**Hand-over after visiting the provincial school catering office**

The office runs canteens in schools and colleges and buys by open tender. Knife-cut noodles sell out daily, but few cooks can still shave them, and those who can have bad wrists. They want a robot cook: a standing cartoon figure, in view of the queue, whose arm shaves strips off a block of dough and throws them into a boiler in front of it. We would build 200 a year.

What the tender and the kitchens ask for:

- Up to 200 cuts a minute, six hours a day, with strips 2 to 4 mm thick.
- Blocks come from their own trays: 5 kg, 400 mm long, 200 mm wide, up to 90 mm high.
- The boiler stands against the front of the robot. Its rim is 750 mm above the floor and its opening 600 mm across. Nothing may touch the rim.
- The bay is 1,000 by 1,000 mm, with 1,800 mm of height. The robot is rolled out to clean the floor and must weigh under 85 kg.
- Supply is an earthed 220 V, 50 Hz socket, 10 A.
- Steam, flour and wet cloths every day; no hosing.
- Whatever carries the dough comes off by hand for washing. Canteen staff change the knife with one spanner.
- People lean on things: allow 150 N down on the dough support or the controls, and 100 N sideways on the arm.
- A stop within reach from either side must halt the knife in half a second. Moving parts keep the finger gaps of ISO 13854.
- Bearings, joints and switches must be standard sizes that any dealer stocks.

The cook stands at the robot's left, beside the boiler.

Our shop does sheet metal and light machining. At this volume we make no press tools or hard moulds, and assembly is by general fitters, so nothing may depend on a skilled hand setting it true.

## Design

**What the cut demands**

At 200 cuts a minute the knife turns back 400 times a minute. To clear a 400 mm block at both ends the edge travels about 480 mm, so it peaks near 0.24 m × 20.9 rad/s = 5 m/s. I take 15 N for the cut. Six hours is 72,000 strokes a day. The other load cases are a hand on the front of the board, on the elbow and on the control box.

**A swinging forearm, driven by a crank**

A knife on a straight slide would need guides that run at 5 m/s in flour and steam. A servo at the elbow would hang over the dough with its cable and reverse at about 9 N m (estimated inertia 0.034 kg m² × 0.61 rad × 20.9²). I use a crank in the shoulder instead: 25 mm throw, a rod, and a 44 mm lever on the elbow. This swings the forearm about 35° each way, with the edge 415 mm from the elbow. No wire reaches the forearm.

The cut asks 15 N × 0.415 m = 6.2 N m at the elbow, 141 N in the rod at mid-stroke and at most 3.5 N m at the crank. Turning the forearm back adds at most 9 × 0.61 / 2 = 2.7 N m. The drive is rated at 10 N m there. A 250 W motor at 1,400 rpm passes through a 3:1 gearhead and a 21:49 gear pair, which gives 200 rpm. The steel pinion runs on an acetal wheel; at 10 N m the tooth load is 10 / 0.049 = 204 N.

**Rocking the board, lifting the arm**

Each cut needs fresh dough beside the last. Shifting the arm sideways would move some 18 kg on a second slide. Sliding the board would put rails under wet dough. A board rocking on one shaft needs only a round hole in the chest, closed by a rubber wiper. The shaft lies parallel to the board, 242 mm below its crown, and rocks 30° each way, which moves the crown through 253 mm. The board is arched to suit and slopes 20° toward the boiler.

Between layers either board or arm must move vertically. Lifting the board would put its tipping moment on the slide and a tall slot under the dough. I lift the arm: 105 mm of travel takes the edge from 108 to 9 mm above the crown.

**The lift**

The carriage rides on two 20 mm rods, 160 mm apart, in bronze bushes. The front guide block is dowelled to the carriage plate. The rear one finds its place on its rod before it is screwed up, so a fitter can't build in a bind. A 60 W worm gearmotor at 150 rpm turns a Tr16 x 4 screw: 10 mm/s at 300 N rated, against 18 kg × 9.81 = 177 N of weight; the rest is left for friction in the bushes. An encoder counts the steps. The lower limit switch and stop collar adjust by 5 mm to suit the board.

**The sweep**

A second worm gearmotor drives a crank wheel through 17:85 teeth. A 30 mm throw on a 60 mm lever gives the 30°. Dough and rocker ask about 88 N × 0.25 m × (π/6)² / 2 = 3 N m at the wheel, which is rated at 10. Switches at both dead centres call for the next step down.

**A hand on the board, a hand on the elbow**

The rocking shaft is 20 mm stainless in its bearings. With 150 N near the board's front, 5 kg of dough and about 4 kg of rocker, the moment where it leaves the front bearing is 150 × 0.47 + 88 × 0.29 = 96 N m. That is 122 MPa, against some 205 MPa yield.

The upper arm is 12 mm aluminium plate. At its root, 62 mm high, 100 N on the elbow gives 42 N m and 28 MPa, where the plate yields at some 190 MPa. Spigots and pins at both ends of the shoulder post, and pins at the fork, set the arm without adjustment; the board's slope comes from the folds of the sweep bracket.

For tipping, 150 N acts 237 mm ahead of the front castors at their worst: 36 N m. The robot's weight over the cabinet's middle resists with 677 N × 0.215 m = 146 N m. Sideways it is closer: 100 N on the elbow, up to 1.17 m above the floor, is 117 N m, and the control box hangs on the side to which it would tip. Castors under the cabinet's corners would save 4 kg of outriggers, but resist with 638 N × 0.202 m = 129 N m, which leaves only 12 N m for the box. So they stand 100 mm further out on each side, on two outriggers of 50 x 8 mm steel bar bolted under the cabinet: 677 N × 0.302 m = 204 N m, which leaves 87 N m. With all the weight on one side, a bar carries 339 N × 0.125 m = 42 N m at its bolt hole. That is 102 MPa, against 235 MPa yield.

**Knife and board**

The knife is 0.6 mm hardened stainless, bent to a channel with a 12 mm floor and ground to one edge. One M6 lock nut holds it, and a pin sets 10° of relief so the heel clears the cut. The beech board drops over three unevenly spaced studs, so it seats one way only; a thumb screw holds it.

**Closing the shoulder**

The crankshaft and arm post travel in two slots in the right skin. A pleated curtain covers them outside above the shoulder, and a sliding plate inside below it. The slots end at least 25 mm beyond what travels in them.

**Making 200 a year**

Skins, panels, sheet-metal brackets and the control box are laser-cut, then folded or rolled on standard tools. Frames are sawn angle and square tube, welded. The outriggers are sawn flat bar, drilled. Shafts, hubs and housings are turned or milled; one bearing housing design serves both crankshaft and sweep shaft. Gears are hobbed. The head is rotocast vinyl, which gets by with a light two-part mould. Face, nose, ears and topknot are sintered nylon, painted.

Bought parts are standard: 6204 and 6202 sealed bearings, 20 and 10 mm bronze bushes, M8 rod ends, M8 proximity switches, 22 mm buttons, rail-mounted electrics.

**Power and cables**

The box sits at the robot's left, turned 20° toward the cook. Cables cross into the cabinet under a bracket that roofs them, and rise into the torso. The 220 V motor cable runs unbroken to a hanging loop beside the carriage. Two stop buttons, one on each side skin 881 mm above the floor, and a switch behind the rear cover drop one contactor that cuts all three drives. A spring brake on the main motor then stops the knife.

**Assembly and service**

The cabinet comes first, then the torso frame with its rods. The lift drive and carriage are built on the bench; the drive slides in from the front and the carriage is lowered onto the rods. The lift's slotted foot is screwed down last, under its nut. Sweep drive, chest, skins, rocker and arm follow, then the control box, wired through its open front. For service, the rear cover lifts off with four screws, and the side skins come off without disturbing the chest, the right one once the arm and crank are off.

**Check against the brief**

- 200 cuts a minute: met by the gearing. Rod-end life at 72,000 strokes a day: to be tested.
- Strip thickness 2 to 4 mm: the lift can step it; evenness to be tested.
- Block size: met as drawn, by 3 mm, which the sweep bracket's folds must not use up. The edge starts 108 mm above the crown, while the upper corners of a flat-topped 90 mm block rock up to 105 mm; it passes both ends at every height.
- Boiler: met for clearance; the lowest board corner at full sweep is about 830 mm up. Whether every strip lands in the opening is to be tested.
- Bay: met, about 930 mm from the right castors to the control box, 850 mm deep with the arm at full reach, and 1,615 mm high. Whether the barrier fits in as well is open until its distance from the knife is known.
- Mass: estimated at 69 kg; to be weighed. It rolls on four braked castors.
- Supply: met, 370 W of motors behind a 6 A breaker.
- Steam, flour and wet cloths: sealed bearings and a gasketed box; to be tested.
- Washing: met for the board; the tray under it stays on and is wiped. Knife change: met.
- Leaning loads: met at the rocking shaft and the arm's root; the pieces behind them and the control box on its bracket are to be tested. The robot's stand on its outriggers against a sideways push on the elbow is to be tested too.
- Stop: reach missed until the buttons are on the barrier. I estimate a quarter turn of the crank, about 0.15 s; to be tested.
- Finger gaps: missed in places. Slots, the board's rear corners and the foot of the rocker post keep 25 mm or more, but knife, crank and rod are open. The bay needs a barrier. We must supply it, with a gate switch in the stop circuit, the control box in reach from outside and both stop buttons moved there, since a hand that reaches them on the skins can reach the crank or the board; its distance from the knife is to be worked out. The rocker post sits 75 mm from the board's rear edge: at 55 mm its foot would pass about 7 mm from the chest, and the 20 mm more make that 7 + 20 × cos 20° = 26 mm.
- Standard parts: met. Lift bushes of our own make, or a sweep link that runs bare on its pins, would miss it, so the guide blocks and the link are bored for stock bronze bushes. The link is aluminium, since acetal would creep and let its bushes go. The play of the lift's bushes on the rods is to be tested.
- No skilled setting: not shown for the cut. Spigots and pins hold the arm true, but half a degree in the sweep bracket's folds tilts the board by 400 × sin 0.5° = 3.5 mm over a block. The tolerance of these folds has to be worked out before release, and the bracket's foot and the end of its stay milled after folding if the press brake can't hold it. The rod's length, the lift's two limit switches and the stop collar are set at assembly to gauges, which our shop makes before the first robot is built: a two-pin bar for the rod, a 9 mm block between crown and edge for the lower switch and, with the carriage at that height, a 2 mm feeler over the lower buffer for the collar; the same feeler under the upper buffer sets the upper switch.

Three more trade-offs. About 9 mm of dough stays on the crown and goes back into the next block. At steady motor speed the strips come out wider at mid-sweep than at the ends. The buttons are only 559 mm above the floor, so the cook stoops; this stays open until the box is raised on a taller bracket or the office says that its cooks can work so.

Not yet in the model that follows, and holding up its release: the barrier with its gate switch and stop buttons, and the tolerance of the sweep bracket's folds.

design.py (build123d, millimetres) builds the pieces and their assembly, and ends with product, the parts list, where each made piece names the folder of its shop programs. Its other words: bodies: what moves as one, the first standing still; joins: how the copies of a body hold; joints: a tree, each at 0 in the pose drawn; holds_by: the pair that keeps a setting, or hand, or load; loops: pins that close a linkage; couples: gears, screws, belts and cables; cables: drawn only; order: each copy with the way it comes from, and how far; show: about six seconds of the product at work; slings: cloth or cord fast to two bodies; bends: pressed aside as the other moves; carries: the load of its use; yearly: how many are made in a year; spec: the ratings, loads, sizes and flows of such a product; drives: what moves each axis; tools: tool points with their payload; unit: two parts of one bought reducer or screw; tolerances: datums, sizes and fits that matter, by piece. Part 1 of 5:

FILE: design.py
"""Noodle shaving robot: a figure on a cabinet whose right forearm shaves strips off a loaf on a rocking board."""

import functools
from math import acos, asin, atan2, cos, degrees, dist, hypot, pi, radians, sin, sqrt, tan

from build123d import *


X, Y, Z = Vector(1, 0, 0), Vector(0, 1, 0), Vector(0, 0, 1)
SIDES, MIDDLE, FLIP = (-1, 1), [(0, 0)], Rot(180, 0, 0)
CLEAR = {3: 3.4, 4: 4.5, 5: 5.5, 6: 6.6, 8: 9, 10: 11}  # ISO 273 clearance holes
PITCH = {3: 0.5, 4: 0.7, 5: 0.8, 6: 1, 8: 1.25, 10: 1.5}
LEAD_IN = 0.5
DOWEL_D, DOWEL_L, DOWEL_TIGHT, DOWEL_FREE, DOWEL_POSITION = 6, 16, -0.02, 0.03, 0.05  # ISO 2338, and its reamed holes
DIAMOND_D, DIAMOND_LAND, DIAMOND_W = 5.99, 1, 4  # the second pin of each joint: a g6 head, relieved as in DIN 6321 C, takes 0.1 of error in the pitch either way
PILOT_D = 3.2  # for the 4.2 tapping screws of the skins

# Cabinet
CASTOR_H, CASTOR_TOP, CASTOR_WHEEL_D, CASTOR_TRAIL = 108, 100, 75, 25  # the cabinet stands at CASTOR_H, on outriggers that lie on the castors
CASTOR_X, CASTOR_Y, CASTOR_STEM = 327, 240, 25
OUTRIGGER_X, OUTRIGGER_W, OUTRIGGER_T = 227, 50, CASTOR_H - CASTOR_TOP  # bolted to the frame at OUTRIGGER_X
CAB_W, CAB_D, CAB_H = 500, 550, 622
TOP_T, RIM_H = 1, 50
TOP = CASTOR_H + CAB_H + TOP_T
CORNER_X, CORNER_Y, CORNER_LEG, CORNER_T = CAB_W / 2 - 4, CAB_D / 2 - 4, 48, 1
PANEL_T, PANEL_LAP = 0.6, 12
RIVET_D, RIVET_HOLE, RIVET_IN, RIVET_PITCH = 4, 4.2, 33, 148
RIVET_ROWS = [15 + k * RIVET_PITCH for k in range(5)]
RIVET_X, RIVET_Y = CORNER_X - RIVET_IN, CORNER_Y - RIVET_IN
ANGLE_W, ANGLE_T, ANGLE_ROOT = 30, 3, 5  # EN 10056; what lies in an angle keeps clear of its root radius
FRAME_X, FRAME_Y = CORNER_X - CORNER_T - PANEL_T, CORNER_Y - CORNER_T - PANEL_T
TOP_SCREW_X, TOP_SCREW_Y, M5_RIVET_NUT_D = 230, (-165, 35, 235), 7
HATCH_W, HATCH_H = 450, 500
BEARER_HOLE_IN = 19
BEARER_COPES = [(ANGLE_W - ANGLE_T, ANGLE_T), (ANGLE_ROOT, ANGLE_T + ANGLE_ROOT)]  # length and depth: round the side rail's leg, and its root radius

# Torso
TORSO_W, TORSO_D, TORSO_Y, SKIN_T = 400, 240, 100, 1
CHEST_Y, BACK_Y = TORSO_Y - TORSO_D / 2, TORSO_Y + TORSO_D / 2
HOOD_R, HOOD_H = TORSO_D / 2, 502
HOOD_Z = TOP + HOOD_H
CHEST_X = TORSO_W / 2 - 2 * SKIN_T  # the inner face of the side skins
RETURN_X = CHEST_X - 2 * SKIN_T  # where the chest turns back, under the side skins, so that they come off alone
RETURN_W, HOOD_LIP, SKIN_GAP = 20, 28, 1
WING = [(9, CHEST_X), (22, 226), (38, 256), (56, 279), (73, 293), (90, 298)]  # degrees up the hood, half width
LAMP_D, LAMP_Z, LAMP_DOTS = 85, TOP + 418, 12
BASE_T, BOLT_X, BOLT_Y = 6, 160, 80
BASE_Z = TOP + BASE_T
TUBE_W, TUBE_T, TUBE_R, POST_L = 20, 1.5, 2.5, 490
POST_X, POST_Y = CHEST_X - TUBE_W / 2, TORSO_D / 2 - SKIN_T - TUBE_W / 2
FRONT_POST_X = POST_X - SKIN_T
POST_MID, FRAME_TOP = BASE_Z + POST_L / 2, BASE_Z + POST_L
SIDE_SCREW_Z, COVER_SCREW_Z, LIP_SCREW_X = (-200, 0, 200), (-170, 170), 150
CLIP_Z, CLIP_D, CLIP_W, CLIP_T, CLIP_REACH = (-64, 64), 15, 12, 1.5, 17
CABLE_HOLE, CABLE_HOLE_D = (-14, 142), 32
TERMINAL_AT, TERMINAL_L, TERMINAL_H = (20, 196), 150, 18
FRAME_EARTH_AT, COVER_EARTH_AT = [(108, 196), (128, 196)], (-135, -195)
STOP_AT = (65, TOP + 150 - HOOD_Z)  # an emergency stop on each side skin, at hip height: under the crank, and over the control box
SLOT_PLAY, SLOT_R, FINGER_GAP = 2, 4, 25  # beside what travels in a slot, its corners, and what stays open at both its ends (ISO 13854)
CURTAIN_Y, CURTAIN_W, CURTAIN_D, CURTAIN_T, CURTAIN_PLEATS = 115, 160, 10, 0.8, 11
GUIDE_LEG, GUIDE_PLAY, GUIDE_L, GUIDE_SHORT = 9, 0.5, 175, 5  # the curtain's side channels, which end short of the hood
CURTAIN_GAP = SKIN_T + GUIDE_PLAY
CURTAIN_FOOT_T, CURTAIN_EAR, CURTAIN_SCREWS = 2, (20, 36), (18, 29)
CURTAIN_HEAD_T, CURTAIN_HEAD_W, CURTAIN_HEAD_H, CURTAIN_STUDS = 1.5, 120, 16, (-60, 20)

# Left upper arm: circles (y, z above the hood's axis, radius; negative where the outline is hollow)
LEFT_ARM_W = 60
LEFT_ARM = [(0, -43, 72), (-152, -132, -100), (-33, -238, 55)]
LEFT_ARM_SCREWS = [(0, -43), (-33, -238)]

# Head: radius and height above the hood
SKULL = [(27, 194), (47, 189), (67, 174), (79, 153), (85, 122), (85, 95), (83, 68), (77, 48), (64, 32), (40, 20)]
SKULL_MID, HEAD_WALL, FACE_T = 108, 2, 2.5
NECK_R, NECK_Z, COLLAR_R, COLLAR_H, NOTCH_W = 36, 3, 64, 13, 28
NECK_SCREW_X, NECK_WIRE_D, NECK_BUSH_DROP, RIVET_NUT_D = 22, 14, 1.45, 6
FACE_EDGE = [(14, 84), (14, 110), (20, 140), (38, 159), (56, 165), (68, 146), (74, 120), (70, 98), (61, 82), (66, 62), (58, 42), (34, 30), (0, 27)]
CHEEK_AT, CHEEK_R = (33, -47, 60), 35
MUZZLE_AT, MUZZLE_R, MUZZLE_W = (0, -66, 57), 31, 86
MOUTH_W, MOUTH_Z, MOUTH_BACK, TOOTH_W, TOOTH_Z, CLEFT_W = 56, (64, 57, 47), 80, 6, 52, 2  # heights: corners, upper lip, lower lip
NOSE_AT, NOSE_R, NOSE_W = (0, -92, 81), 9.5, 36
EYE_Z, EYE_ANGLE, EYE_OUT, EYE_D, EYE_BARREL = 105, 29, 88, 26, 14
EAR_AT, EAR_TILT, EAR_R, EAR_L, EAR_PEG_X, PEG_D = (79, 221), 28, 29, 88, -16, 12
SIDE_EAR_AT, SIDE_EAR_R, SIDE_EAR_L = (84, 104), 16, 44
TOPKNOT_R, TOPKNOT_H, TOPKNOT_RIBS = 27, 22, 10

# Lift
LIFT_DOWN, LIFT_UP, OVERRUN = 75, 30, 2  # the edge runs from 9 to 108 over the board's crown, and the connecting rod keeps a finger's gap under the wing
LIFT_SETTING = 5  # the lower limit switch and its collar are set to the board, by so much either way
ROD_D, ROD_X, ROD_SPAN = 20, -113, 160
BLOCK_W, BLOCK_D, BLOCK_L, BLOCK_DROP = 35, 60, 120, 110
BLOCK_SCREWS, BLOCK_DOWELS = [(y, z) for y in (-10, 10) for z in (-45, 45)], [(0, -30), (0, 30)]
BUSH = (20, 24, 20)  # stock sintered bronze: bore, outside, length
BUFFER_D, BUFFER_L, BUFFER_GRIP, BUFFER_GIVE, STOP_D, STOP_T = 32, 8, 0.5, 1, 28, 3
CLAMP_D, CLAMP_W, CLAMP_SLIT, CLAMP_SCREW_AT = 40, 15, 1.5, (15, 5)  # one-piece clamp collar for a 20 mm shaft
TAB_T, TAB_W, TAB_BOLT = 5, 50, 15
ROD_L = POST_L + TAB_T
SCREW_D, SCREW_LEAD, SCREW_X, SCREW_L = 16, 4, -40, 270  # Tr16 x 4
JOURNAL_D, JOURNAL_L, SCREW_END_D, SCREW_END_L, SCREW_FLAT = 10, 22, 8, 19, 3.2  # its foot: a journal that ends in M10 x 1, and a drive end with a flat
SCREW_Y = TORSO_Y - ROD_SPAN / 2
NUT_D, NUT_L, NUT_FLANGE, NUT_BOLT = 24, 30, 7, 18
NUT_RISE, NUT_DECK, NUT_LEG, NUT_NOSE, NUT_FILLET = 16, 14, 12, 27, 8.5
BRACKET_T, LIFT_DECK_H, LIFT_W, LIFT_WEB, LIFT_FOOT, LIFT_SLOT = 6, 72, 70, 39, 31, (12, 6)
LIFT_FOOT_SCREWS = [(LIFT_WEB + 31, y) for y in (-22, 22)]
PILLAR_L, PILLAR_STUD, BEARING_PLATE_D, BEARING_PLATE_BORE = 60, 16, 72, 26
KFL_BOLTS, KFL_EAR_D, KFL_D, KFL_FLANGE, KFL_H, KFL_RING_D, KFL_RING = 45, 15, 36, 5.5, 11.5, 15, (1.5, 16.5)  # self-aligning flange bearing KFL000
COUPLING_D, COUPLING_L, COUPLING_HUB, COUPLING_TONGUE = 32, 40, 14, (12, 4)  # Oldham coupling
WORM_SHAFT_D, WORM_SHAFT_L, WORM_FLAT, WORM_PCD, WORM_OFFSET = 10, 35, 4, 52, 30
STRIP_X, STRIP_T, STRIP_Y = -66, 3, (167, 215)
SENSOR_D, SENSOR_L, SENSOR_GAP = 8, 45, 1  # M8 x 1 proximity switch
COVER_SWITCH_AT, COVER_SWITCH_HOLES = (200, TOP + 370), (-8, 8)

# Bearing cartridge, shared by the crankshaft and the sweep shaft
B6204, B6202 = (20, 47, 14, 28.6), (15, 35, 11, 21.4)  # bore, outside, width, inner ring
SEAT_PRESS, SEAT_FLOAT = 0.02, 0.2  # of a bearing in its seat; the second of a pair stays clear of its shoulder
SHAFT_D, CARTRIDGE_D, CARTRIDGE_L, CARTRIDGE_PCD, CARTRIDGE_PILOT = 20, 70, 60, 60, 4
SPACER_D, WAIST_PLAY, WAIST_RELIEF = 26, 0.8, 1.5  # a housing's waist keeps the loose spacer near the axis until the shaft comes
SPACER_L = CARTRIDGE_L + CARTRIDGE_PILOT - 2 * B6204[2]
KEY_W, KEY_SEAT, KEY_TOP, LONG_KEY, SHORT_KEY, LEVER_KEY = 6, 6.5, 12.8, 18, 12, 14  # DIN 6885 keys
END_WASHER_D, END_WASHER_T, END_HOLE = 26, 5, 18

# Stroke drive
CRANK_Y, CRANK_Z, PLATE_T = 80, TOP + 459, 6
PLATE_X = ROD_X - BLOCK_D / 2
MODULE, PINION_TEETH, WHEEL_TEETH, MESH_ANGLE, BACKLASH = 2, 21, 49, -78, 0.15
WHEEL_GAP, WHEEL_W, PINION_HUB_D, PINION_HUB_L = 14, 20, 30, 12
MOTOR_W, MOTOR_PCD, MOTOR_OFFSET, MOTOR_SHAFT_D, MOTOR_PILOT_D = 104, 120, 20, 15, 40  # 104 mm frame
MOTOR_KEY_W, MOTOR_KEY_TOP = 5, 9.8
WHEEL_SEAT_D, WHEEL_FLANGE_D, WHEEL_FLANGE, WHEEL_PCD = 32, 60, 4, 46
FLAG_R, STROKE_SENSOR_R = 41, 43
SLEEVE_L, CRANK_D, CRANK_DISC, THROW, CRANK_POSE = 23, 68, 12, 25, 281
CRANK_HUB_D, CRANK_HUB_L, CRANK_T = 36, 9, 14  # the hub runs under the curtain; CRANK_T is the length on the shaft
CRANK_BACK = WHEEL_GAP + WHEEL_W + WHEEL_FLANGE + SLEEVE_L
GUARD_W, GUARD_ROOM = 39, 3
COVER_GAP, COVER_TOP, COVER_LAP, COVER_SCREWS = 45, 40, 8, [(-15, -160), (72, -160), (52, 31)]

# Right arm
SLOPE_ANGLE, STROKE_RANGE = 20, (-36, 35)  # the edge clears both ends of a 400 mm loaf at every height of the cut
SHOULDER_D, SHOULDER_L, SHOULDER_BACK = 50, 150, 80
SHOULDER_PCD, SPIGOT_D, SPIGOT_L, SPIGOT_PLAY, SHOULDER_DOWEL_R, SHOULDER_FLAT = 33, 14, 4, 0.03, 19, 21
ARM_T, ARM_BEND_R, ARM_PAD, ARM_PAD_R, ARM_YAW = 12, 24, 40, 31, 4
ARM_L, ARM_RISE, ARM_NOSE, DECK_W = 424, 73, 20, 37
FORK_REACH, FORK_BACK, FORK_W, FORK_Z, FORK_FILLET, FORK_NOSE = 40, 12, 30, (-28, -18, 34, 46), 6.5, 12
FORK_SCREW_Z, FORK_DOWEL_Z = (-4, 22), (-18, 36)
HUB_D, HUB_Z, HUB_ARM_L, HUB_ARM_W, HUB_ARM_H, HUB_FILLET = 48, (-16, 32), 95, 34, 32, 10
LEVER_R, SOCKET_L, CROSS_BOLT_X, PIN_HEAD_D = 44, 38, 78, 20
SOCKET_D, SOCKET_PLAY = 24.5, 0.05  # the forearm's end is turned to fit
BALL_D, BALL_W, ROD_END_D, ROD_END_W, ROD_END_L, BALL_SPACER_D, BALL_SPACER_L = 16, 12, 24, 9, 42, 12, 11  # M8 rod end, ISO 12240-4 series K
BALL_TILT, BALL_SEAT_D, BALL_SEAT_SUNK = 11, 14, 1.5  # the elbow's ball leans as the rod does
LINK_D, LINK_SETBACK = 12, 28
REACH, FOREARM_D, FOREARM_T, FOREARM_L = 415, 25, 1.2, 315  # the bow of the cut lies evenly about the middle of the board
HOLDER_PLUG, HOLDER_PLUG_D, HOLDER_BORE, HOLDER_END, STUD_L = 15, FOREARM_D - 2 * FOREARM_T - 0.15, 18, 12, 12
BLADE_T, BLADE_W, BLADE_FLOOR, BLADE_FLANK, BLADE_DROP, BLADE_R, BLADE_BEVEL = 0.6, 22, 12, 8, 22, 1.2, 15
BLADE_RELIEF = 10  # its heel stands clear in the cut, and rides over the dough on the way back
BLADE_PIN_D, BLADE_PIN_L, BLADE_PIN_R, BLADE_PIN_OUT = 3, 8, 9, 2.5

# Board and sweep
BOARD_AT = (160, -85, TOP + 338)  # at full sweep its rear corners keep a finger's gap from the chest
BOARD_W, BOARD_L, BOARD_EDGE, BOARD_ARCH = 200, 410, 3, 16
BOARD_T = BOARD_EDGE + BOARD_ARCH
SCORES, SCORE_D, SCORE_DEPTH = (195, 300), 4, 0.8
BOARD_PINS, BOARD_HOLE_D, BOARD_MOUTH_D = (50, 130, 330), 6.5, 11  # unevenly spaced, so that the board seats one way only
THUMB_SCREW_AT, THUMB_HOLE_D, BOARD_INSERT_D = (50, 195), 8, 10  # the tray's hole lets the wood move, and the flush insert bears on its rim
TRAY_T, TRAY_LIP = 1.5, 8
ROCK_R, ROCK_ANGLE, ROCKER_W, ROCKER_AT, ROCKER_TAIL, ROCKER_RAIL = 242, 30, 35, 75, 24, (20, 350)  # the post's foot keeps a finger's gap from the chest
SWEEP_PLATE_AT, SWEEP_T, SWEEP_NECK_D, WIPER_T = 80, 8, 25, 2
SWEEP_MODULE, SWEEP_PINION_TEETH, SWEEP_WHEEL_TEETH, SWEEP_MESH_ANGLE = 1.5, 17, 85, 75
SWEEP_LEVER_R, SWEEP_THROW, SWEEP_LINK_L, SWEEP_SKEW = 60, 30, 125, 15  # the whole board passes under the edge at every point of the stroke
SWEEP_GAP, SWEEP_FACE, SWEEP_LEVER_T, SWEEP_SPACER_L, SWEEP_LINK_T, SWEEP_LINK_W = 4, 15, 15, 14, 10, 22
SWEEP_BACK = CARTRIDGE_PILOT + SWEEP_SPACER_L + SWEEP_LEVER_T
SWEEP_BUSH, LINK_BUSH = BUSH, (10, 14, 10)
AXLE_PILOT_D, AXLE_HEAD_D, AXLE_HEAD_T, AXLE_PLAY = 12, 25, 4, 0.02
AXLE_D = SWEEP_BUSH[0] - 0.05  # runs free in the bush, whose bore closes as it is pressed into the wheel
PIN_D, PIN_L, PIN_PLAY = 10, 12, 0.03  # ISO 7379 shoulder screws
SWEEP_FOOT, SWEEP_FOOT_X, SWEEP_EDGES, SWEEP_FLAG_R, SWEEP_BEND_R, SWEEP_STAY = 34, (-125, -70, -15), (-152, 19), 30, 10, 64
SWEEP_WINDOW_AT, SWEEP_WINDOW, SWEEP_RELIEF_R = (-92, -38), (46, 84), 20

# Control box
BOX_AT, BOX_YAW, BOX_W, BOX_D, BOX_H, BOX_T, BOX_LIP = (356, -186, TOP - 240), 20, 192, 180, 232, 1.5, 18
LID_PLAY, GASKET_T, GASKET_W, GASKET_SQUEEZE, PAD_T = 0.5, 4, 6, 1.2, 2.5
TUB, TUB_RIM, BOX_SEAT = BOX_T + LID_PLAY, BOX_T + GASKET_T - GASKET_SQUEEZE, BOX_T + LID_PLAY - PAD_T  # the walls inside the front's lips, their edge, and the face of the pad
LID_SCREW_PITCH, LID_SCREW_D, BOX_CLIP_AT = 63, 12, (167, 135)
DISPLAY_AT, DISPLAY_W, DISPLAY_H, DISPLAY_KEYS = (87, 149), 122, 82, 6
DISPLAY_SCREWS = [(56 * i, 36 * j) for i in SIDES for j in SIDES]
BUTTON_D, BUTTON_AT = 22, [(24 + 35 * k, 68) for k in range(4)]
KNOB_AT, KNOB_BUSH_D, SWITCH_AT = (169, 138), 9, (169, 82)
CORD_AT, GLAND_D = (38, 72), 16
BOX_EARTH_AT, FRONT_EARTH_AT = (14, 73), (24, 28)
EARTH_BAR, EARTH_BAR_FOOT, EARTH_BAR_STUDS, EARTH_WAYS, EARTH_PITCH = (9, 92, 9), 3, [(0, -39), (0, 39)], 6, 10
BOX_GLANDS, BOX_SCREWS, ACCESS_D = [(98, 18), (126, 18), (154, 18), (126, 58)], [(d, z) for d in (29, 56) for z in (22, 180)], 10
PCB_W, PCB_H, PCB_T, PCB_AT, PCB_RISE = 100, 130, 1.6, (74, 175), 10
PCB_HOLES = [(i * (PCB_W / 2 - 5), j * (PCB_H / 2 - 5)) for i in SIDES for j in (-1, 0, 1)]
PCB_PLUGS = {"supply": (27, 52), "stop": (2, 52), "run": (-24, 52), "display": (-42, 28), "buttons": (-42, -24), "field": (-17, -50), "motors": (24, -50)}
PLUG_PITCH = 2.5  # JST XH
GAP_PAD_AT, GAP_PAD_SIZE = (24.5, -33), (36, 18)  # under the motor bridges
DIN_AT, DIN_L, SUPPLY_AT, SUPPLY_RAIL_L, DIN_RIVET_IN = (88, 80), 100, (163, 102), 44, 8  # EN 60715 top-hat rails
SUPPLY_W, SUPPLY_H, SUPPLY_D = 40, 125, 113
CONSOLE_T, CONSOLE_R, CONSOLE_Y, CONSOLE_H, CONSOLE_DROP, CONSOLE_ROOF = 2.5, 33, -190, 282, 285, 130
CONSOLE_FLANGE, BOX_FLANGE = 56, 66
CONSOLE_SCREWS = [(y, z) for y in (14, 44) for z in (20, 210)]
SIDE_HOLE_Y, SIDE_HOLE_D = (-114, -85, -56, -85), 16
BACKING_AT, BACKING_SIZE = (29, 115), (50, 214)
UPRIGHT_AT = (FRAME_X - ANGLE_T - TUBE_W / 2, CONSOLE_Y + BACKING_AT[0])


def polar(radius, angle, about=(0, 0)):
    return about[0] + radius * cos(radians(angle)), about[1] + radius * sin(radians(angle))


def ring(diameter, count, start=45, about=(0, 0)):
    return [polar(diameter / 2, start + 360 * k / count, about) for k in range(count)]


def on(point, z_dir=Z, x_dir=None):
    """The place whose origin is point and whose z looks along z_dir."""
    return Plane(origin=point, x_dir=x_dir, z_dir=z_dir).location


def spot(frame, x=0, y=0, z=0):
    return (frame * Pos(x, y, z)).position


def way(frame, x=0, y=0, z=1):
    return (spot(frame, x, y, z) - frame.position).normalized()


def hinge_line(plane, a, b, thickness, radius, angle):
    a, b = plane.from_local_coords(a), plane.from_local_coords(b)
    return a, b, Axis((a + b) / 2 + plane.z_dir * (thickness + radius if angle > 0 else -radius), (b - a) * angle)


def flange_plane(plane, a, b, thickness, radius, angle):
    """The plane of the flange that is folded from the edge a-b, on its left: x along the edge from its middle, y away from the bend."""
    a, b, axis = hinge_line(plane, a, b, thickness, radius, angle)
    turn = Axis((0, 0, 0), axis.direction)
    return Plane(axis.position + ((a + b) / 2 - axis.position).rotate(turn, abs(angle)), x_dir=b - a, z_dir=plane.z_dir.rotate(turn, abs(angle)))


def fold(plane, a, b, thickness, radius, angle, length=0):
    """Adds a bend to the sheet on plane, and a plain flange of that length. A positive angle folds toward the plane's z."""
    p, q, axis = hinge_line(plane, a, b, thickness, radius, angle)
    up = plane.z_dir * thickness
    add(Solid.revolve(Face(Wire.make_polygon([p, q, q + up, p + up])), abs(angle), axis))
    flange = flange_plane(plane, a, b, thickness, radius, angle)
    if length:
        add(Solid.make_box(dist(a, b), length, thickness, Plane(flange.from_local_coords((-dist(a, b) / 2, 0)), flange.x_dir, flange.z_dir)))
    return flange


def drill(places, diameter, depth):
    """A hole at each place, down its -z like a screw's shank."""
    add([Solid.make_cylinder(diameter / 2, depth, Plane(place * FLIP)) for place in places], mode=Mode.SUBTRACT)


def at(points, z=0, frame=Location(), turn=Location()):
    return [frame * Pos(*point, z) * turn for point in points]


def meet(a, ra, b, rb):
    """Where two circles cross, on the left of a-b."""
    gap = dist(a, b)
    return polar(ra, degrees(atan2(b[1] - a[1], b[0] - a[0]) + acos((ra**2 + gap**2 - rb**2) / (2 * ra * gap))), a)


def heading(a, b):
    return degrees(atan2(b[1] - a[1], b[0] - a[0]))


UP = (Align.CENTER, Align.CENTER, Align.MIN)
DOWN = (Align.CENTER, Align.CENTER, Align.MAX)
FROM_EDGE = (Align.CENTER, Align.MIN)

# The stroke drive lies about the crankshaft: z points into the torso, from the inner face of the carriage plate.
CARRIAGE = on((PLATE_X, CRANK_Y, CRANK_Z), X, Y)
PINION_AT = polar(MODULE * (PINION_TEETH + WHEEL_TEETH) / 2, MESH_ANGLE)
GUARD = [(*centre, MODULE * (teeth / 2 + 1) + GUARD_ROOM) for centre, teeth in (((0, 0), WHEEL_TEETH), (PINION_AT, PINION_TEETH))]
MOTOR_AT = (PINION_AT[0], PINION_AT[1] - MOTOR_OFFSET)
BLOCK_AT = [(TORSO_Y + s * ROD_SPAN / 2 - CRANK_Y, -BLOCK_DROP) for s in SIDES]
BLOCK_Z = CRANK_Z - BLOCK_DROP
CRANK = CARRIAGE * Rot(0, 0, CRANK_POSE)
PINION = CARRIAGE * Pos(*PINION_AT) * Rot(0, 0, MESH_ANGLE - (CRANK_POSE - MESH_ANGLE) * WHEEL_TEETH / PINION_TEETH)
LIMIT_Z = (BLOCK_Z - BLOCK_L / 2 - LIFT_DOWN, BLOCK_Z + BLOCK_L / 2 + LIFT_UP)
LOWER_STOP = BLOCK_Z - BLOCK_L / 2 - LIFT_DOWN - OVERRUN - BUFFER_L
UPPER_STOP = BLOCK_Z + BLOCK_L / 2 + LIFT_UP + OVERRUN
HIGHEST, LOWEST = LIFT_UP + OVERRUN + BUFFER_GIVE, -LIFT_DOWN - OVERRUN - BUFFER_GIVE - LIFT_SETTING  # the carriage, driven into its buffers

# The board slopes forward; y runs up its crown to the rear edge. The elbow's axis is square to it.
SLOPE = Pos(*BOARD_AT) * Rot(SLOPE_ANGLE, 0, 0)
SHOULDER = on(spot(CARRIAGE, SHOULDER_BACK, 0, -PLATE_T - SHOULDER_L), -X, way(SLOPE, 0, -1, 0))
ARM_ROOT = ((ARM_PAD, ARM_PAD_R + 6), (ARM_PAD, 6 - ARM_PAD_R))
WEB = flange_plane(Plane.XY, *ARM_ROOT, ARM_T, ARM_BEND_R, -ARM_YAW)
WEB_RISE = ARM_RISE - 6
ELBOW = Pos(spot(SHOULDER * WEB.location, -WEB_RISE, ARM_L, -FORK_REACH)) * Rot(SLOPE_ANGLE, 0, 0)
FORK = ELBOW * Rot(0, 0, ARM_YAW)
BALL_RISE = BALL_SPACER_L + BALL_W / 2
BALL_SEAT = Pos(LEVER_R, 0, HUB_ARM_H / 2 - BALL_SEAT_SUNK) * Rot(-BALL_TILT, 0, 0)
CRANK_BALL = CRANK * Pos(-THROW, 0, -CRANK_BACK - CRANK_HUB_L - CRANK_DISC - BALL_RISE) * FLIP
ELBOW_BALL = ELBOW * BALL_SEAT * Pos(0, 0, BALL_RISE)
LINK_SPAN = ELBOW_BALL.position - CRANK_BALL.position
LINK_L = round(LINK_SPAN.length) - 2 * LINK_SETBACK
FOREARM_START = HUB_ARM_L - SOCKET_L + 1
BLADE_SIDE = BLADE_FLOOR / 2 + (BLADE_FLANK * sqrt(0.5) + BLADE_R + BLADE_T)
BLADE_SHIM = BLADE_FLANK * sqrt(0.5) + BLADE_R + BLADE_T
HOLDER_L = REACH - BLADE_SIDE - FOREARM_START - FOREARM_L

# The curtain hangs outside the right skin: x runs to the rear, y outward, and z up from its foot on the shoulder post.
CURTAIN = Pos(-CHEST_X - SKIN_T, CURTAIN_Y, CRANK_Z + SHOULDER_FLAT + CURTAIN_FOOT_T) * Rot(0, 0, 90)
SLOTS = [(back, d + 2 * SLOT_PLAY, LOWEST - d / 2 - FINGER_GAP, HIGHEST + cover + FINGER_GAP)  # middle, width and ends, from the crankshaft
         for back, d, cover in ((0, SPACER_D, GUARD[0][2]), (SHOULDER_BACK, SHOULDER_D, COVER_TOP))]
CURTAIN_L = max(high for *_, high in SLOTS) - SHOULDER_FLAT - CURTAIN_FOOT_T
CURTAIN_FOOT_HOLES = [(CRANK_Y + SHOULDER_BACK - CURTAIN_Y, y) for y in CURTAIN_SCREWS]
CURTAIN_HEAD_HOLES = [on((x, 0, CURTAIN_L + 2 * CURTAIN_HEAD_T + CURTAIN_HEAD_H / 2), Y, X) for x in CURTAIN_STUDS]
POST = CARRIAGE * Pos(SHOULDER_BACK, 0, -PLATE_T - SHOULDER_L / 2)

# The sweep drive lies about the rocking shaft: z points forward, from the front face of its bracket.
SWEEP = SLOPE * Pos(0, SWEEP_PLATE_AT, -ROCK_R) * Rot(90, 0, 0)
LEVER_ANGLE = 270 - SWEEP_SKEW
LEVER_PIN_AT = polar(SWEEP_LEVER_R, LEVER_ANGLE)
SWEEP_WHEEL_AT = polar(SWEEP_LINK_L, 180 - SWEEP_SKEW, polar(sqrt(SWEEP_LEVER_R**2 - SWEEP_THROW**2), LEVER_ANGLE))
SWEEP_PINION_AT = polar(SWEEP_MODULE * (SWEEP_PINION_TEETH + SWEEP_WHEEL_TEETH) / 2, SWEEP_MESH_ANGLE, SWEEP_WHEEL_AT)
WHEEL_PIN_AT = meet(SWEEP_WHEEL_AT, SWEEP_THROW, LEVER_PIN_AT, SWEEP_LINK_L)
SWEEP_POSE = heading(SWEEP_WHEEL_AT, WHEEL_PIN_AT)
LEVER = SWEEP * Rot(0, 0, LEVER_ANGLE - 180)
SWEEP_WHEEL = SWEEP * Pos(*SWEEP_WHEEL_AT) * Rot(0, 0, SWEEP_POSE)
SWEEP_PINION = SWEEP * Pos(*SWEEP_PINION_AT) * Rot(0, 0, SWEEP_MESH_ANGLE - (SWEEP_POSE - SWEEP_MESH_ANGLE) * SWEEP_WHEEL_TEETH / SWEEP_PINION_TEETH)
SWEEP_MOTOR = SWEEP * Pos(*SWEEP_PINION_AT) * Rot(0, 0, -90) * FLIP
SWEEP_SENSORS = [polar(SWEEP_FLAG_R, 90 * s, SWEEP_WHEEL_AT) for s in SIDES]
SWEEP_FLAG_AT = polar(SWEEP_FLAG_R, 90 + SWEEP_SKEW)  # it faces a switch at each dead centre, where the board turns back
SWEEP_DROP = (SWEEP.position.Z + SWEEP_T * sin(radians(SLOPE_ANGLE)) - BASE_Z - SWEEP_T - SWEEP_BEND_R * (1 - sin(radians(SLOPE_ANGLE)))) / cos(radians(SLOPE_ANGLE))
SWEEP_HEEL = ((SWEEP_EDGES[1] - 12, -SWEEP_DROP), (SWEEP_EDGES[0] + 12, -SWEEP_DROP))
SWEEP_SHEET = Plane.XY.offset(-SWEEP_T)
SWEEP_SOLE = flange_plane(SWEEP_SHEET, *SWEEP_HEEL, SWEEP_T, SWEEP_BEND_R, SLOPE_ANGLE - 90)
SWEEP_SOLE_HOLES = [((SWEEP_HEEL[0][0] + SWEEP_HEEL[1][0]) / 2 - x, SWEEP_FOOT - 12) for x in SWEEP_FOOT_X]
SWEEP_FEET = [SWEEP * SWEEP_SOLE.location * Pos(*p) * FLIP for p in SWEEP_SOLE_HOLES]
SWEEP_SHAFT_L = SWEEP_PLATE_AT + ROCKER_AT + ROCKER_W / 2 + 4
ROCKER_POST_L = ROCK_R - BOARD_T - TRAY_T - ROCKER_W
WIPER_AT = SWEEP.position + way(SWEEP) * ((SWEEP.position.Y - CHEST_Y) / cos(radians(SLOPE_ANGLE)))

LIFT = Pos(SCREW_X, SCREW_Y, BASE_Z + LIFT_DECK_H)
LIFT_MOTOR = LIFT * Rot(0, 0, 90)
COUPLING = LIFT * Pos(0, 0, WORM_SHAFT_L - COUPLING_HUB + COUPLING_L / 2 + 0.5)
BEARING_PLATE = LIFT * Pos(0, 0, BRACKET_T + PILLAR_L)
SCREW_BEARING = BEARING_PLATE * Pos(0, 0, BRACKET_T)
NUT = Pos(SCREW_X, SCREW_Y, BLOCK_Z + NUT_RISE)
HEAD = Pos(0, TORSO_Y, HOOD_Z + HOOD_R)
EAR = Pos(EAR_AT[0], 0, EAR_AT[1]) * Rot(0, EAR_TILT, 0)
EYES = [Rot(0, 0, s * EYE_ANGLE) * on((0, -EYE_OUT, EYE_Z), -Y, X) for s in SIDES]

# The control box: x runs along its face and y into it. At each wall z points outward.
BOX = Pos(*BOX_AT) * Rot(0, 0, BOX_YAW)
CONSOLE = Pos(FRAME_X + PANEL_T, CONSOLE_Y, TOP - CONSOLE_DROP)


def on_face(points, out=0):
    return [on((u, -out, z), -Y, X) for u, z in points]


def on_near_wall(points, out=0):
    return [on((TUB - out, d, z), -X, -Y) for d, z in points]


def on_far_wall(points, out=0):
    return [on((BOX_W - TUB + out, d, z), X, Y) for d, z in points]


def on_rear_wall(points, out=0):
    return [on((u, BOX_D + out, z), Y, -X) for u, z in points]


def moved(points, by):
    return [(x + by[0], y + by[1]) for x, y in points]


LID_SCREWS = [on((BOX_W / 2 + k * LID_SCREW_PITCH, LID_SCREW_D, z), Z if z else -Z) for z in (0, BOX_H) for k in (-1, 0, 1)]
CORD_GLAND, BOX_CLIP_RIVET = on((*CORD_AT, TUB), -Z), Pos(*BOX_CLIP_AT, BOX_H - TUB)
DIN_HOLES = [(u + s * (length / 2 - DIN_RIVET_IN), z) for (u, z), length in ((DIN_AT, DIN_L), (SUPPLY_AT, SUPPLY_RAIL_L)) for s in SIDES]
STANDOFFS = moved([(y, -x) for x, y in PCB_HOLES], PCB_AT)
BOX_EARTH_HOLES = on_rear_wall(moved(EARTH_BAR_STUDS, BOX_EARTH_AT))


# ---------------------------------------------------------------- head


def spheroid(radius, length):
    """An egg-like body about z."""
    with BuildPart() as egg:
        with BuildSketch(Plane.XZ):
            Ellipse(radius, length / 2)
            split(bisect_by=Plane.YZ)
        revolve(axis=Axis.Z)
    return egg.part


@functools.cache
def skull(grow=0.0):
    """The round of the head, grown or shrunk by about that much; its seam lies at the back."""
    swell = 1 + grow / max(r for r, z in SKULL)
    points = [(r * swell, SKULL_MID + (z - SKULL_MID) * swell) for r, z in SKULL]
    with BuildPart() as ball:
        with BuildSketch(Plane.YZ):
            with BuildLine():
                Spline(*points)
                Polyline(points[-1], (0, points[-1][1]), (0, points[0][1]), points[0])
            make_face()
        revolve(axis=Axis.Z)
    return ball.part


def head_form(inset=0.0):
    """Skull, side ears and neck."""
    side_ear = spheroid(SIDE_EAR_R - 0.8 * inset, SIDE_EAR_L - 1.6 * inset)
    with BuildPart() as form:
        with BuildSketch(Plane.YZ) as neck:
            half = [(NECK_R, NECK_Z), (NECK_R, 19), (NECK_R + 8, 23), (NECK_R + 8, 34)]
            Polygon(*half, *[(-r, z) for r, z in half[::-1]], align=None)
            fillet(neck.vertices().filter_by_position(Axis.Y, 0, 20), 6)
            if inset:
                offset(amount=-inset)
            split(bisect_by=Plane.YZ)
        revolve(axis=Axis.Z)
        add(skull(-inset))
        with Locations(*[Pos(s * SIDE_EAR_AT[0], 0, SIDE_EAR_AT[1]) * Rot(0, 0, 90 + 90 * s) for s in SIDES]):
            add(side_ear)
    return form.part


NECK_SCREWS = [(s * NECK_SCREW_X, 0) for s in SIDES]


def make_collar():
    """Holds the neck, and sits on the hood with a saddle."""
    with BuildPart() as collar:
        with BuildSketch(Plane.YZ):
            with BuildLine():
                Polyline((COLLAR_R, 2), (COLLAR_R, 0), (NECK_R, 0), (NECK_R, -8), (0, -8), (0, NECK_Z), (NECK_R + 0.8, NECK_Z), (NECK_R + 0.8, COLLAR_H), (NECK_R + 3, COLLAR_H))
                RadiusArc((NECK_R + 3, COLLAR_H), (COLLAR_R, 2), -60)
            make_face()
        revolve(axis=Axis.Z)
        with BuildSketch(Plane.XY.offset(-1)):  # its opening
            Polygon((0, -NECK_R - 6), (-NOTCH_W / 2, -COLLAR_R), (NOTCH_W / 2, -COLLAR_R), align=None)
        extrude(amount=COLLAR_H + 2, mode=Mode.SUBTRACT)
        with Locations(on((0, 0, -HOOD_R), X, -Z)):
            Cylinder(HOOD_R, 3 * COLLAR_R, mode=Mode.SUBTRACT)
        drill(at(NECK_SCREWS, NECK_Z), CLEAR[4], 6)
        drill(at(MIDDLE, NECK_Z), NECK_WIRE_D, 6)
    return collar.part


def make_head():
    outside, inside = head_form(), head_form(HEAD_WALL)
    with BuildPart() as head:
        add(outside)
        add(inside, mode=Mode.SUBTRACT)
        drill(at(NECK_SCREWS, NECK_Z + HEAD_WALL), RIVET_NUT_D, HEAD_WALL)
        drill(at(MIDDLE, NECK_Z + HEAD_WALL), NECK_WIRE_D, HEAD_WALL)
        drill(at(MIDDLE, SKULL[0][1]), PEG_D + 0.3, 8)
        drill([Rot(0, 0, turn) * EAR * Pos(EAR_PEG_X, 0, 8 - EAR_L / 2) for turn in (0, 180)], PEG_D + 0.3, 20)
        drill(EYES, EYE_BARREL + 2, 15)
    return head.part


def make_face_plate():
    """Carries the eye lamps, and has the cheeks, muzzle, mouth, front teeth, lids and brows in relief."""
    muzzle, hollow, under_lip = (Pos(*MUZZLE_AT) * Rot(0, -90, 0) * Rot(0, 0, 90) * spheroid(MUZZLE_R - k, MUZZLE_W - 2 * k) for k in (0, 2 * FACE_T, FACE_T))
    lid, brow = spheroid(5, 44), spheroid(3.5, 22)
    with BuildPart() as smile:
        with BuildSketch(Plane.XZ):  # the cleft from the nose down between the teeth
            with Locations((0, TOOTH_Z - CLEFT_W)):
                Rectangle(CLEFT_W, NOSE_AT[2] - TOOTH_Z, align=FROM_EDGE)
        extrude(amount=110)
        add(under_lip, mode=Mode.SUBTRACT)
        with BuildSketch(Plane.XZ):
            with BuildLine():
                for lip in MOUTH_Z[1:]:
                    ThreePointArc((-MOUTH_W / 2, MOUTH_Z[0]), (0, lip), (MOUTH_W / 2, MOUTH_Z[0]))
            make_face()
            with Locations((0, TOOTH_Z)):
                RectangleRounded(2 * TOOTH_W + CLEFT_W, MOUTH_Z[0] - TOOTH_Z, 2, align=FROM_EDGE, mode=Mode.SUBTRACT)
        extrude(amount=110)
        split(bisect_by=Plane.XZ.offset(MOUTH_BACK))
    with BuildPart() as face:
        with BuildSketch(Plane.XZ):
            with BuildLine():
                Line((0, FACE_EDGE[0][1]), FACE_EDGE[0])
                Spline(*FACE_EDGE[:5])
                Spline(*FACE_EDGE[4:9])
                Spline(*FACE_EDGE[8:], tangents=[(0.5, -1), (-1, 0)])
                mirror(about=Plane.YZ)
            make_face()
        extrude(amount=110)
        add(skull(FACE_T), mode=Mode.INTERSECT)
        add(muzzle)
        with Locations(*EYES):  # seats of the lamps
            Cone(EYE_D / 2 + 6, EYE_D / 2 + 2, 8, align=DOWN)
        for s in SIDES:
            with Locations(Pos(s * CHEEK_AT[0], *CHEEK_AT[1:]) * Rot(0, 0, 90)):
                Sphere(CHEEK_R)
            with Locations(Rot(0, 0, s * (EYE_ANGLE + 3)) * Pos(0, -84, EYE_Z + 18) * Rot(0, 90 - 14 * s, 0) * Rot(0, 0, 90)):
                add(lid)
            with Locations(Rot(0, 0, s * 41) * Pos(0, -81.5, EYE_Z + 45) * Rot(0, 90, 0) * Rot(0, 0, 90)):
                add(brow)
        add(smile.part, mode=Mode.SUBTRACT)
        add(hollow, mode=Mode.SUBTRACT)
        add(skull(0.1), mode=Mode.SUBTRACT)
        drill([eye * Pos(0, 0, 12) for eye in EYES], EYE_D + 0.4, 12)
        drill(EYES, EYE_BARREL + 0.2, 15)
        add(Pos(*NOSE_AT) * nose_round(0.1), mode=Mode.SUBTRACT)
    return face.part


def nose_round(grow):
    return Rot(0, -90, 0) * Rot(0, 0, 90) * spheroid(NOSE_R + grow, NOSE_W + 2 * grow)


def make_nose():
    round_, head = nose_round(0), Pos(*(-Vector(NOSE_AT))) * skull(0.1)
    with BuildPart() as nose:
        add(round_)
        add(head, mode=Mode.SUBTRACT)
    return nose.part


def make_ear():
    outside, inside = (spheroid(EAR_R - k, EAR_L - 2 * k) for k in (0, HEAD_WALL))
    root = Pos(EAR_PEG_X, 0, -EAR_L / 2)
    with BuildPart() as ear:
        add(outside)
        with Locations(root * Pos(0, 0, 16)):
            Cylinder(PEG_D / 2 + 4, 22, align=DOWN)
        add(inside, mode=Mode.SUBTRACT)
        add(EAR.inverse() * skull(0.1), mode=Mode.SUBTRACT)
        with Locations(root * Pos(0, 0, 6)):
            Cylinder(PEG_D / 2, 14, align=DOWN)
        drill([root * Pos(0, 0, 18)], 6, 30)  # lets the powder out
    return ear.part


def make_topknot():
    dome, hollow = spheroid(TOPKNOT_R, 2 * TOPKNOT_H), spheroid(TOPKNOT_R - 1.2, 2 * TOPKNOT_H - 2.4)
    with BuildPart() as grooves:
        with PolarLocations(17, TOPKNOT_RIBS, 18):
            Box(22, 1.6, TOPKNOT_H, align=UP)
        add(hollow, mode=Mode.SUBTRACT)
    with BuildPart() as knot:
        add(dome)
        split(bisect_by=Plane.XY)
        add(grooves.part, mode=Mode.SUBTRACT)
        with Locations((0, 0, TOPKNOT_H - 2)):
            Cone(4.5, 2, 6, align=UP)
        Cylinder(PEG_D / 2, 8, align=DOWN)
    return knot.part


# ---------------------------------------------------------------- cabinet

CABINET_CORNERS = [Pos(i * CORNER_X, j * CORNER_Y, CASTOR_H) * on((0, 0, 0), -j * Y if i == j else -i * X, Z) for i, j in ((-1, -1), (1, -1), (1, 1), (-1, 1))]
CASTORS = [(i * CASTOR_X, j * CASTOR_Y) for j in SIDES for i in SIDES]
OUTRIGGER_BOLTS = [(i * OUTRIGGER_X, j * CASTOR_Y) for j in SIDES for i in SIDES]
TOP_SCREWS = [(i * TOP_SCREW_X, y) for i in SIDES for y in TOP_SCREW_Y]
TORSO_BOLTS = [(i * BOLT_X, TORSO_Y + j * BOLT_Y) for j in SIDES for i in SIDES]
SIDE_HOLES = [(y, BOX_AT[2] + z) for y, (d, z) in zip(SIDE_HOLE_Y, BOX_GLANDS)]


def angle_bar(length, mitred):  # its root radius is left out
    """Angle steel along x, with its corner on the axis."""
    with BuildPart() as bar:
        with BuildSketch(Plane.YZ):
            Polygon((0, 0), (ANGLE_W, 0), (ANGLE_W, ANGLE_T), (ANGLE_T, ANGLE_T), (ANGLE_T, ANGLE_W), (0, ANGLE_W), align=None)
        extrude(amount=length / 2, both=True)
        for s in SIDES if mitred else ():
            split(bisect_by=Plane((s * length / 2, 0, 0), z_dir=(-s, -1, 0)))
    return bar.part


def frame_rail(half, rivet, holes=(), diameter=0):
    """A mitred rail of the cabinet's top or bottom frame; the mitres are welded from inside and dressed flush."""
    with BuildPart() as rail:
        add(angle_bar(2 * half, True))
        drill([on((s * rivet, 0, RIVET_ROWS[0]), -Y) for s in SIDES], RIVET_HOLE, ANGLE_T)
        if holes:
            drill(at(holes, ANGLE_T), diameter, ANGLE_T)
    return rail.part


def make_cross_rail():
    return frame_rail(FRAME_X, RIVET_X)


def make_bottom_side_rail():
    return frame_rail(FRAME_Y, RIVET_Y, [(s * CASTOR_Y, FRAME_X - OUTRIGGER_X) for s in SIDES], CLEAR[10])


def make_top_right_rail():
    return frame_rail(FRAME_Y, RIVET_Y, [(y, FRAME_X - TOP_SCREW_X) for y in TOP_SCREW_Y], M5_RIVET_NUT_D)


def make_top_left_rail():
    return mirror(make_top_right_rail(), Plane.YZ)


def make_bearer():
    """Coped at both ends: the flat leg meets the toe of the side rail, and the upright leg runs on under it to be welded to its web."""
    half = FRAME_X - ANGLE_T
    with BuildPart() as bearer:
        add(angle_bar(2 * half, False))
        for length, depth in BEARER_COPES:
            with Locations(*[(s * (half - length / 2), 0) for s in SIDES]):
                Box(length, ANGLE_W, depth, align=(Align.CENTER, Align.MIN, Align.MIN), mode=Mode.SUBTRACT)
        drill(at([(s * BOLT_X, BEARER_HOLE_IN) for s in SIDES], ANGLE_T), CLEAR[10], ANGLE_T)
    return bearer.part


def make_corner_post():
    k = 2 * CORNER_T
    with BuildPart() as post:
        with Locations((0, k)):
            Box(CAB_H, CORNER_LEG - k, CORNER_T, align=Align.MIN)
        fold(Plane.XY, (CAB_H, k), (0, k), CORNER_T, CORNER_T, 90, CORNER_LEG - k)
        drill(at([(row, RIVET_IN) for row in RIVET_ROWS], CORNER_T), RIVET_HOLE, CORNER_T)
        drill([on((row, 0, RIVET_IN), -Y) for row in RIVET_ROWS], RIVET_HOLE, CORNER_T)
    return post.part


def cabinet_panel(rivet, window=None, holes=()):
    with BuildPart() as panel:
        with BuildSketch():
            Rectangle(2 * (rivet + PANEL_LAP), CAB_H, align=FROM_EDGE)
            with Locations(*[(s * rivet, row) for s in SIDES for row in RIVET_ROWS]):
                Circle(RIVET_HOLE / 2, mode=Mode.SUBTRACT)
            if window:
                with Locations((0, CAB_H / 2)):
                    RectangleRounded(*window, 20, mode=Mode.SUBTRACT)
            for point, diameter in holes:
                with Locations(point):
                    Circle(diameter / 2, mode=Mode.SUBTRACT)
        extrude(amount=PANEL_T)
    return panel.part


def make_front_panel():
    return cabinet_panel(RIVET_X)


def make_back_panel():
    return cabinet_panel(RIVET_X, (HATCH_W - 90, HATCH_H - 40))


def make_side_panel():
    return cabinet_panel(RIVET_Y)


def make_console_panel():
    screws = moved(CONSOLE_SCREWS, (CONSOLE_Y, TOP - CONSOLE_DROP))
    return cabinet_panel(RIVET_Y, holes=[((y, z - CASTOR_H), d) for points, d in ((screws, CLEAR[5]), (SIDE_HOLES, SIDE_HOLE_D)) for y, z in points])


def make_console_upright():
    """Takes the control box's weight past the thin panel into both frames; it laps on their upright legs."""
    return square_tube(CAB_H - 2 * (ANGLE_T + ANGLE_ROOT + 1))


def make_backing_plate():
    with BuildPart() as plate:
        with BuildSketch():
            with Locations(BACKING_AT):
                RectangleRounded(*BACKING_SIZE, 5)
        extrude(amount=ANGLE_T)
        drill(at(CONSOLE_SCREWS, ANGLE_T), CLEAR[5], ANGLE_T)
    return plate.part


def make_hatch():
    with BuildPart() as hatch:
        with BuildSketch():
            RectangleRounded(HATCH_W, HATCH_H, 8)
            with GridLocations(2 * RIVET_X, RIVET_PITCH, 2, 3):
                Circle(3.25, mode=Mode.SUBTRACT)
        extrude(amount=PANEL_T)
    return hatch.part


def make_outrigger():
    """Runs across under the cabinet, and carries a castor at each end, clear of its side."""
    with BuildPart() as bar:
        with BuildSketch():
            RectangleRounded(2 * CASTOR_X + OUTRIGGER_W, OUTRIGGER_W, 15)
        extrude(amount=OUTRIGGER_T)
        drill(at([(s * x, 0) for s in SIDES for x in (OUTRIGGER_X, CASTOR_X)], OUTRIGGER_T), CLEAR[10], OUTRIGGER_T)
    return bar.part


def make_floor():
    with BuildPart() as floor:
        with BuildSketch():
            RectangleRounded(*[2 * (half - ANGLE_T - ANGLE_ROOT) - 1 for half in (FRAME_X, FRAME_Y)], 10)
            with Locations(UPRIGHT_AT):
                Rectangle(TUBE_W + 12, TUBE_W + 12, mode=Mode.SUBTRACT)
        extrude(amount=PANEL_T)
        drill(at(OUTRIGGER_BOLTS, PANEL_T), CLEAR[10], PANEL_T)
    return floor.part


def make_cabinet_top():
    x, y, rim = CAB_W / 2 - 2 * TOP_T, CAB_D / 2 - 2 * TOP_T, RIM_H - 2 * TOP_T
    with BuildPart() as top:
        Box(2 * x, 2 * y, TOP_T, align=DOWN)
        sheet, short = Plane.XY.offset(-TOP_T), 0.5
        for s in SIDES:
            fold(sheet, (s * (short - x), s * y), (s * (x - short), s * y), TOP_T, TOP_T, -90, rim)
            fold(sheet, (s * x, s * (y - short)), (s * x, s * (short - y)), TOP_T, TOP_T, -90, rim)
        drill(at(TOP_SCREWS), CLEAR[5], TOP_T)
        drill(at(TORSO_BOLTS), CLEAR[10], TOP_T)
        drill(at([CABLE_HOLE]), CABLE_HOLE_D, TOP_T)
    return top.part


# ---------------------------------------------------------------- torso frame

RODS = [(ROD_X, TORSO_Y + s * ROD_SPAN / 2) for s in SIDES]
TERMINAL_SCREWS = [(TERMINAL_AT[0] + s * (TERMINAL_L / 2 - 5), TERMINAL_AT[1]) for s in SIDES]
TAB_HOLES = [(s * TAB_BOLT, POST_Y - ROD_SPAN / 2) for s in SIDES]
TABS = [Pos(*rod, FRAME_TOP) * Rot(0, 0, turn) for rod, turn in zip(RODS, (180, 0))]
POSTS = [Pos(i * x, TORSO_Y + j * POST_Y, POST_MID) * Rot(0, 90 - 90 * i, 0) for j, x in zip(SIDES, (FRONT_POST_X, POST_X)) for i in SIDES]

CLIP_SCREWS = [on((0, -TUBE_W / 2, z), -Y, X) for z in CLIP_Z]
RAIL_Z = FRAME_TOP - TUBE_W / 2


def countersink(places, d):
    """For an ISO 10642 head that lies flush."""
    add([Solid.make_cone(1.12 * d, 0, 1.12 * d, Plane(place * FLIP)) for place in places], mode=Mode.SUBTRACT)


def lead_in(places, diameter, size=LEAD_IN):
    """Chamfers the mouth of a hole at each place."""
    add([Solid.make_cone(diameter / 2 + size, diameter / 2, size, Plane(place * FLIP)) for place in places], mode=Mode.SUBTRACT)


def make_base_plate():
    with BuildPart() as plate:
        with BuildSketch():
            with Locations((0, TORSO_Y)):
                RectangleRounded(2 * CHEST_X, TORSO_D - 2 * SKIN_T, 2)
            with Locations((92, 52)):
                RectangleRounded(90, 100, 15, mode=Mode.SUBTRACT)
            with Locations((-120, TORSO_Y)):
                RectangleRounded(90, 90, 15, mode=Mode.SUBTRACT)
            with Locations((-14, 88)):
                RectangleRounded(90, 46, 15, mode=Mode.SUBTRACT)
        extrude(amount=BASE_T)
        drill(at(TORSO_BOLTS, BASE_T), CLEAR[10], BASE_T)
        drill(at([CABLE_HOLE], BASE_T), CABLE_HOLE_D, BASE_T)
        drill(at(RODS, BASE_T), CLEAR[6], BASE_T)
        countersink(at(RODS, turn=FLIP), 6)
        drill(at(moved(LIFT_FOOT_SCREWS, (SCREW_X, SCREW_Y)) + [tuple(foot.position)[:2] for foot in SWEEP_FEET], BASE_T), 5, BASE_T)
        drill(at(TERMINAL_SCREWS + FRAME_EARTH_AT, BASE_T), 4, BASE_T)
    return plate.part


def square_tube(length, width=TUBE_W, plane=Plane.XY):
    with BuildPart() as tube:
        with BuildSketch(plane):
            RectangleRounded(width, width, TUBE_R)
            RectangleRounded(width - 2 * TUBE_T, width - 2 * TUBE_T, TUBE_R - TUBE_T, mode=Mode.SUBTRACT)
        extrude(amount=length / 2, both=True)
    return tube.part


def make_frame_post():
    with BuildPart() as post:
        add(square_tube(POST_L))
        drill([on((TUBE_W / 2, 0, z), X) for z in SIDE_SCREW_Z] + [on((0, TUBE_W / 2, z), Y) for z in COVER_SCREW_Z] + CLIP_SCREWS, PILOT_D, TUBE_T)
    return post.part


def torso_rail(post_x, screws=()):
    with BuildPart() as rail:
        add(square_tube(2 * post_x - TUBE_W, plane=Plane.YZ))
        drill(at([(ROD_X + s * TAB_BOLT, 0) for s in SIDES], TUBE_W / 2), M5_RIVET_NUT_D, TUBE_T)
        if screws:
            drill(screws, PILOT_D, TUBE_T)
    return rail.part


def make_front_rail():
    return torso_rail(FRONT_POST_X)


def make_rear_rail():
    return torso_rail(POST_X, [on((s * LIP_SCREW_X, TUBE_W / 2, 0), Y) for s in SIDES])


def make_frame_tie():
    return square_tube(2 * POST_Y - TUBE_W)


def make_sensor_strip():
    rail_y, rail_z = TORSO_Y + POST_Y - TUBE_W / 2 - 0.5, POST_L - TUBE_W
    with BuildPart() as strip:
        with BuildSketch():
            Polygon((STRIP_Y[0], 0), (STRIP_Y[1], 0), (STRIP_Y[1], rail_z), (rail_y, rail_z), (rail_y, POST_L), (STRIP_Y[0], POST_L), align=None)
            with Locations(*[(RODS[1][1], z - BASE_Z) for z in LIMIT_Z]):
                SlotOverall(20, SENSOR_D + 0.4, rotation=90, mode=Mode.SUBTRACT)
        extrude(amount=STRIP_T)
        drill(at([(COVER_SWITCH_AT[0] + k, COVER_SWITCH_AT[1] - BASE_Z) for k in COVER_SWITCH_HOLES], STRIP_T), 3, STRIP_T)
    return strip.part


# ---------------------------------------------------------------- skins

CHEST = on((0, CHEST_Y, HOOD_Z), Y, -X)
SKIN_DROP = HOOD_H - SKIN_GAP
SIDE_SCREWS = [(j * POST_Y, POST_MID + z - HOOD_Z) for j in SIDES for z in SIDE_SCREW_Z]
COVER_HOLES = [(i * POST_X, z) for i in SIDES for z in COVER_SCREW_Z]


def make_chest():
    """Chest, hood and rear lip in one sheet; y runs up from the start of the hood, z inward."""
    rows = [(7, CHEST_X - 4.5), *WING]
    rows += [(180 - angle, x) for angle, x in rows[-2::-1]]
    edges = [Edge.make_spline([Vector(x, r * sin(radians(a)), HOOD_R - r * cos(radians(a))) for a, x in rows], parameters=[a for a, x in rows]) for r in (HOOD_R - 6, HOOD_R + 6)]
    with BuildPart() as wing:
        fold(Plane.XY, (CHEST_X - 3, 0), (WING[-1][1] + 5, 0), SKIN_T, HOOD_R - SKIN_T, 180)
        add(Solid.extrude(Face.make_surface_from_curves(*edges), (-HOOD_R, 0, 0)), mode=Mode.INTERSECT)
    with BuildPart() as chest:
        Box(2 * RETURN_X, SKIN_DROP, SKIN_T, align=(Align.CENTER, Align.MAX, Align.MIN))
        fold(Plane.XY, (-RETURN_X, 0), (RETURN_X, 0), SKIN_T, HOOD_R - SKIN_T, 180, HOOD_LIP)
        add([wing.part, wing.part.mirror(Plane.YZ)])
        fold(Plane.XY, (RETURN_X, -5), (RETURN_X, BASE_T - SKIN_DROP), SKIN_T, SKIN_T, 90, RETURN_W)
        fold(Plane.XY, (-RETURN_X, BASE_T - SKIN_DROP), (-RETURN_X, -5), SKIN_T, SKIN_T, 90, RETURN_W)
        drill([on((s * CHEST_X, z, HOOD_R + y), s * X) for s in SIDES for y, z in SIDE_SCREWS if y < 0], 5, SKIN_T)
        drill(at([(s * LIP_SCREW_X, RAIL_Z - HOOD_Z) for s in SIDES], TORSO_D), 5, SKIN_T)
        drill([on((s * NECK_SCREW_X, HOOD_R + 1, HOOD_R), Y) for s in SIDES], CLEAR[4], 4)
        drill([on((0, HOOD_R + 1, HOOD_R), Y)], NECK_WIRE_D, 4)
        drill(at([(0, LAMP_Z - HOOD_Z)], SKIN_T), 12, SKIN_T)
        drill(at([(-WIPER_AT.X, WIPER_AT.Z - HOOD_Z)], SKIN_T), SWEEP_NECK_D + 7, SKIN_T)
    return chest.part


def side_skin(holes, diameter, slots=()):
    """Closes one side up into the hood; x runs to the rear from the hood's axis."""
    radius = HOOD_R - 2.5 * SKIN_T
    with BuildPart() as skin:
        with BuildSketch():
            Circle(radius)
            Rectangle(2 * radius, SKIN_DROP, align=(Align.CENTER, Align.MAX))
            for back, width, low, high in slots:
                with Locations((CRANK_Y + back - TORSO_Y, CRANK_Z + low - HOOD_Z)):
                    RectangleRounded(width, high - low, SLOT_R, align=FROM_EDGE, mode=Mode.SUBTRACT)
        extrude(amount=SKIN_T)
        drill(at(SIDE_SCREWS, SKIN_T), 5, SKIN_T)
        drill(at([STOP_AT], SKIN_T), BUTTON_D + 0.4, SKIN_T)
        drill(at(holes, SKIN_T), diameter, SKIN_T)
    return skin.part


def make_right_skin():
    """The curtain shuts its slots from outside above the shoulder, and the slot cover from inside below it; the cover's edge never comes within a finger of their upper ends."""
    studs = [(CURTAIN * hole).position for hole in CURTAIN_HEAD_HOLES]
    return side_skin([(stud.Y - TORSO_Y, stud.Z - HOOD_Z) for stud in studs], 4, SLOTS)
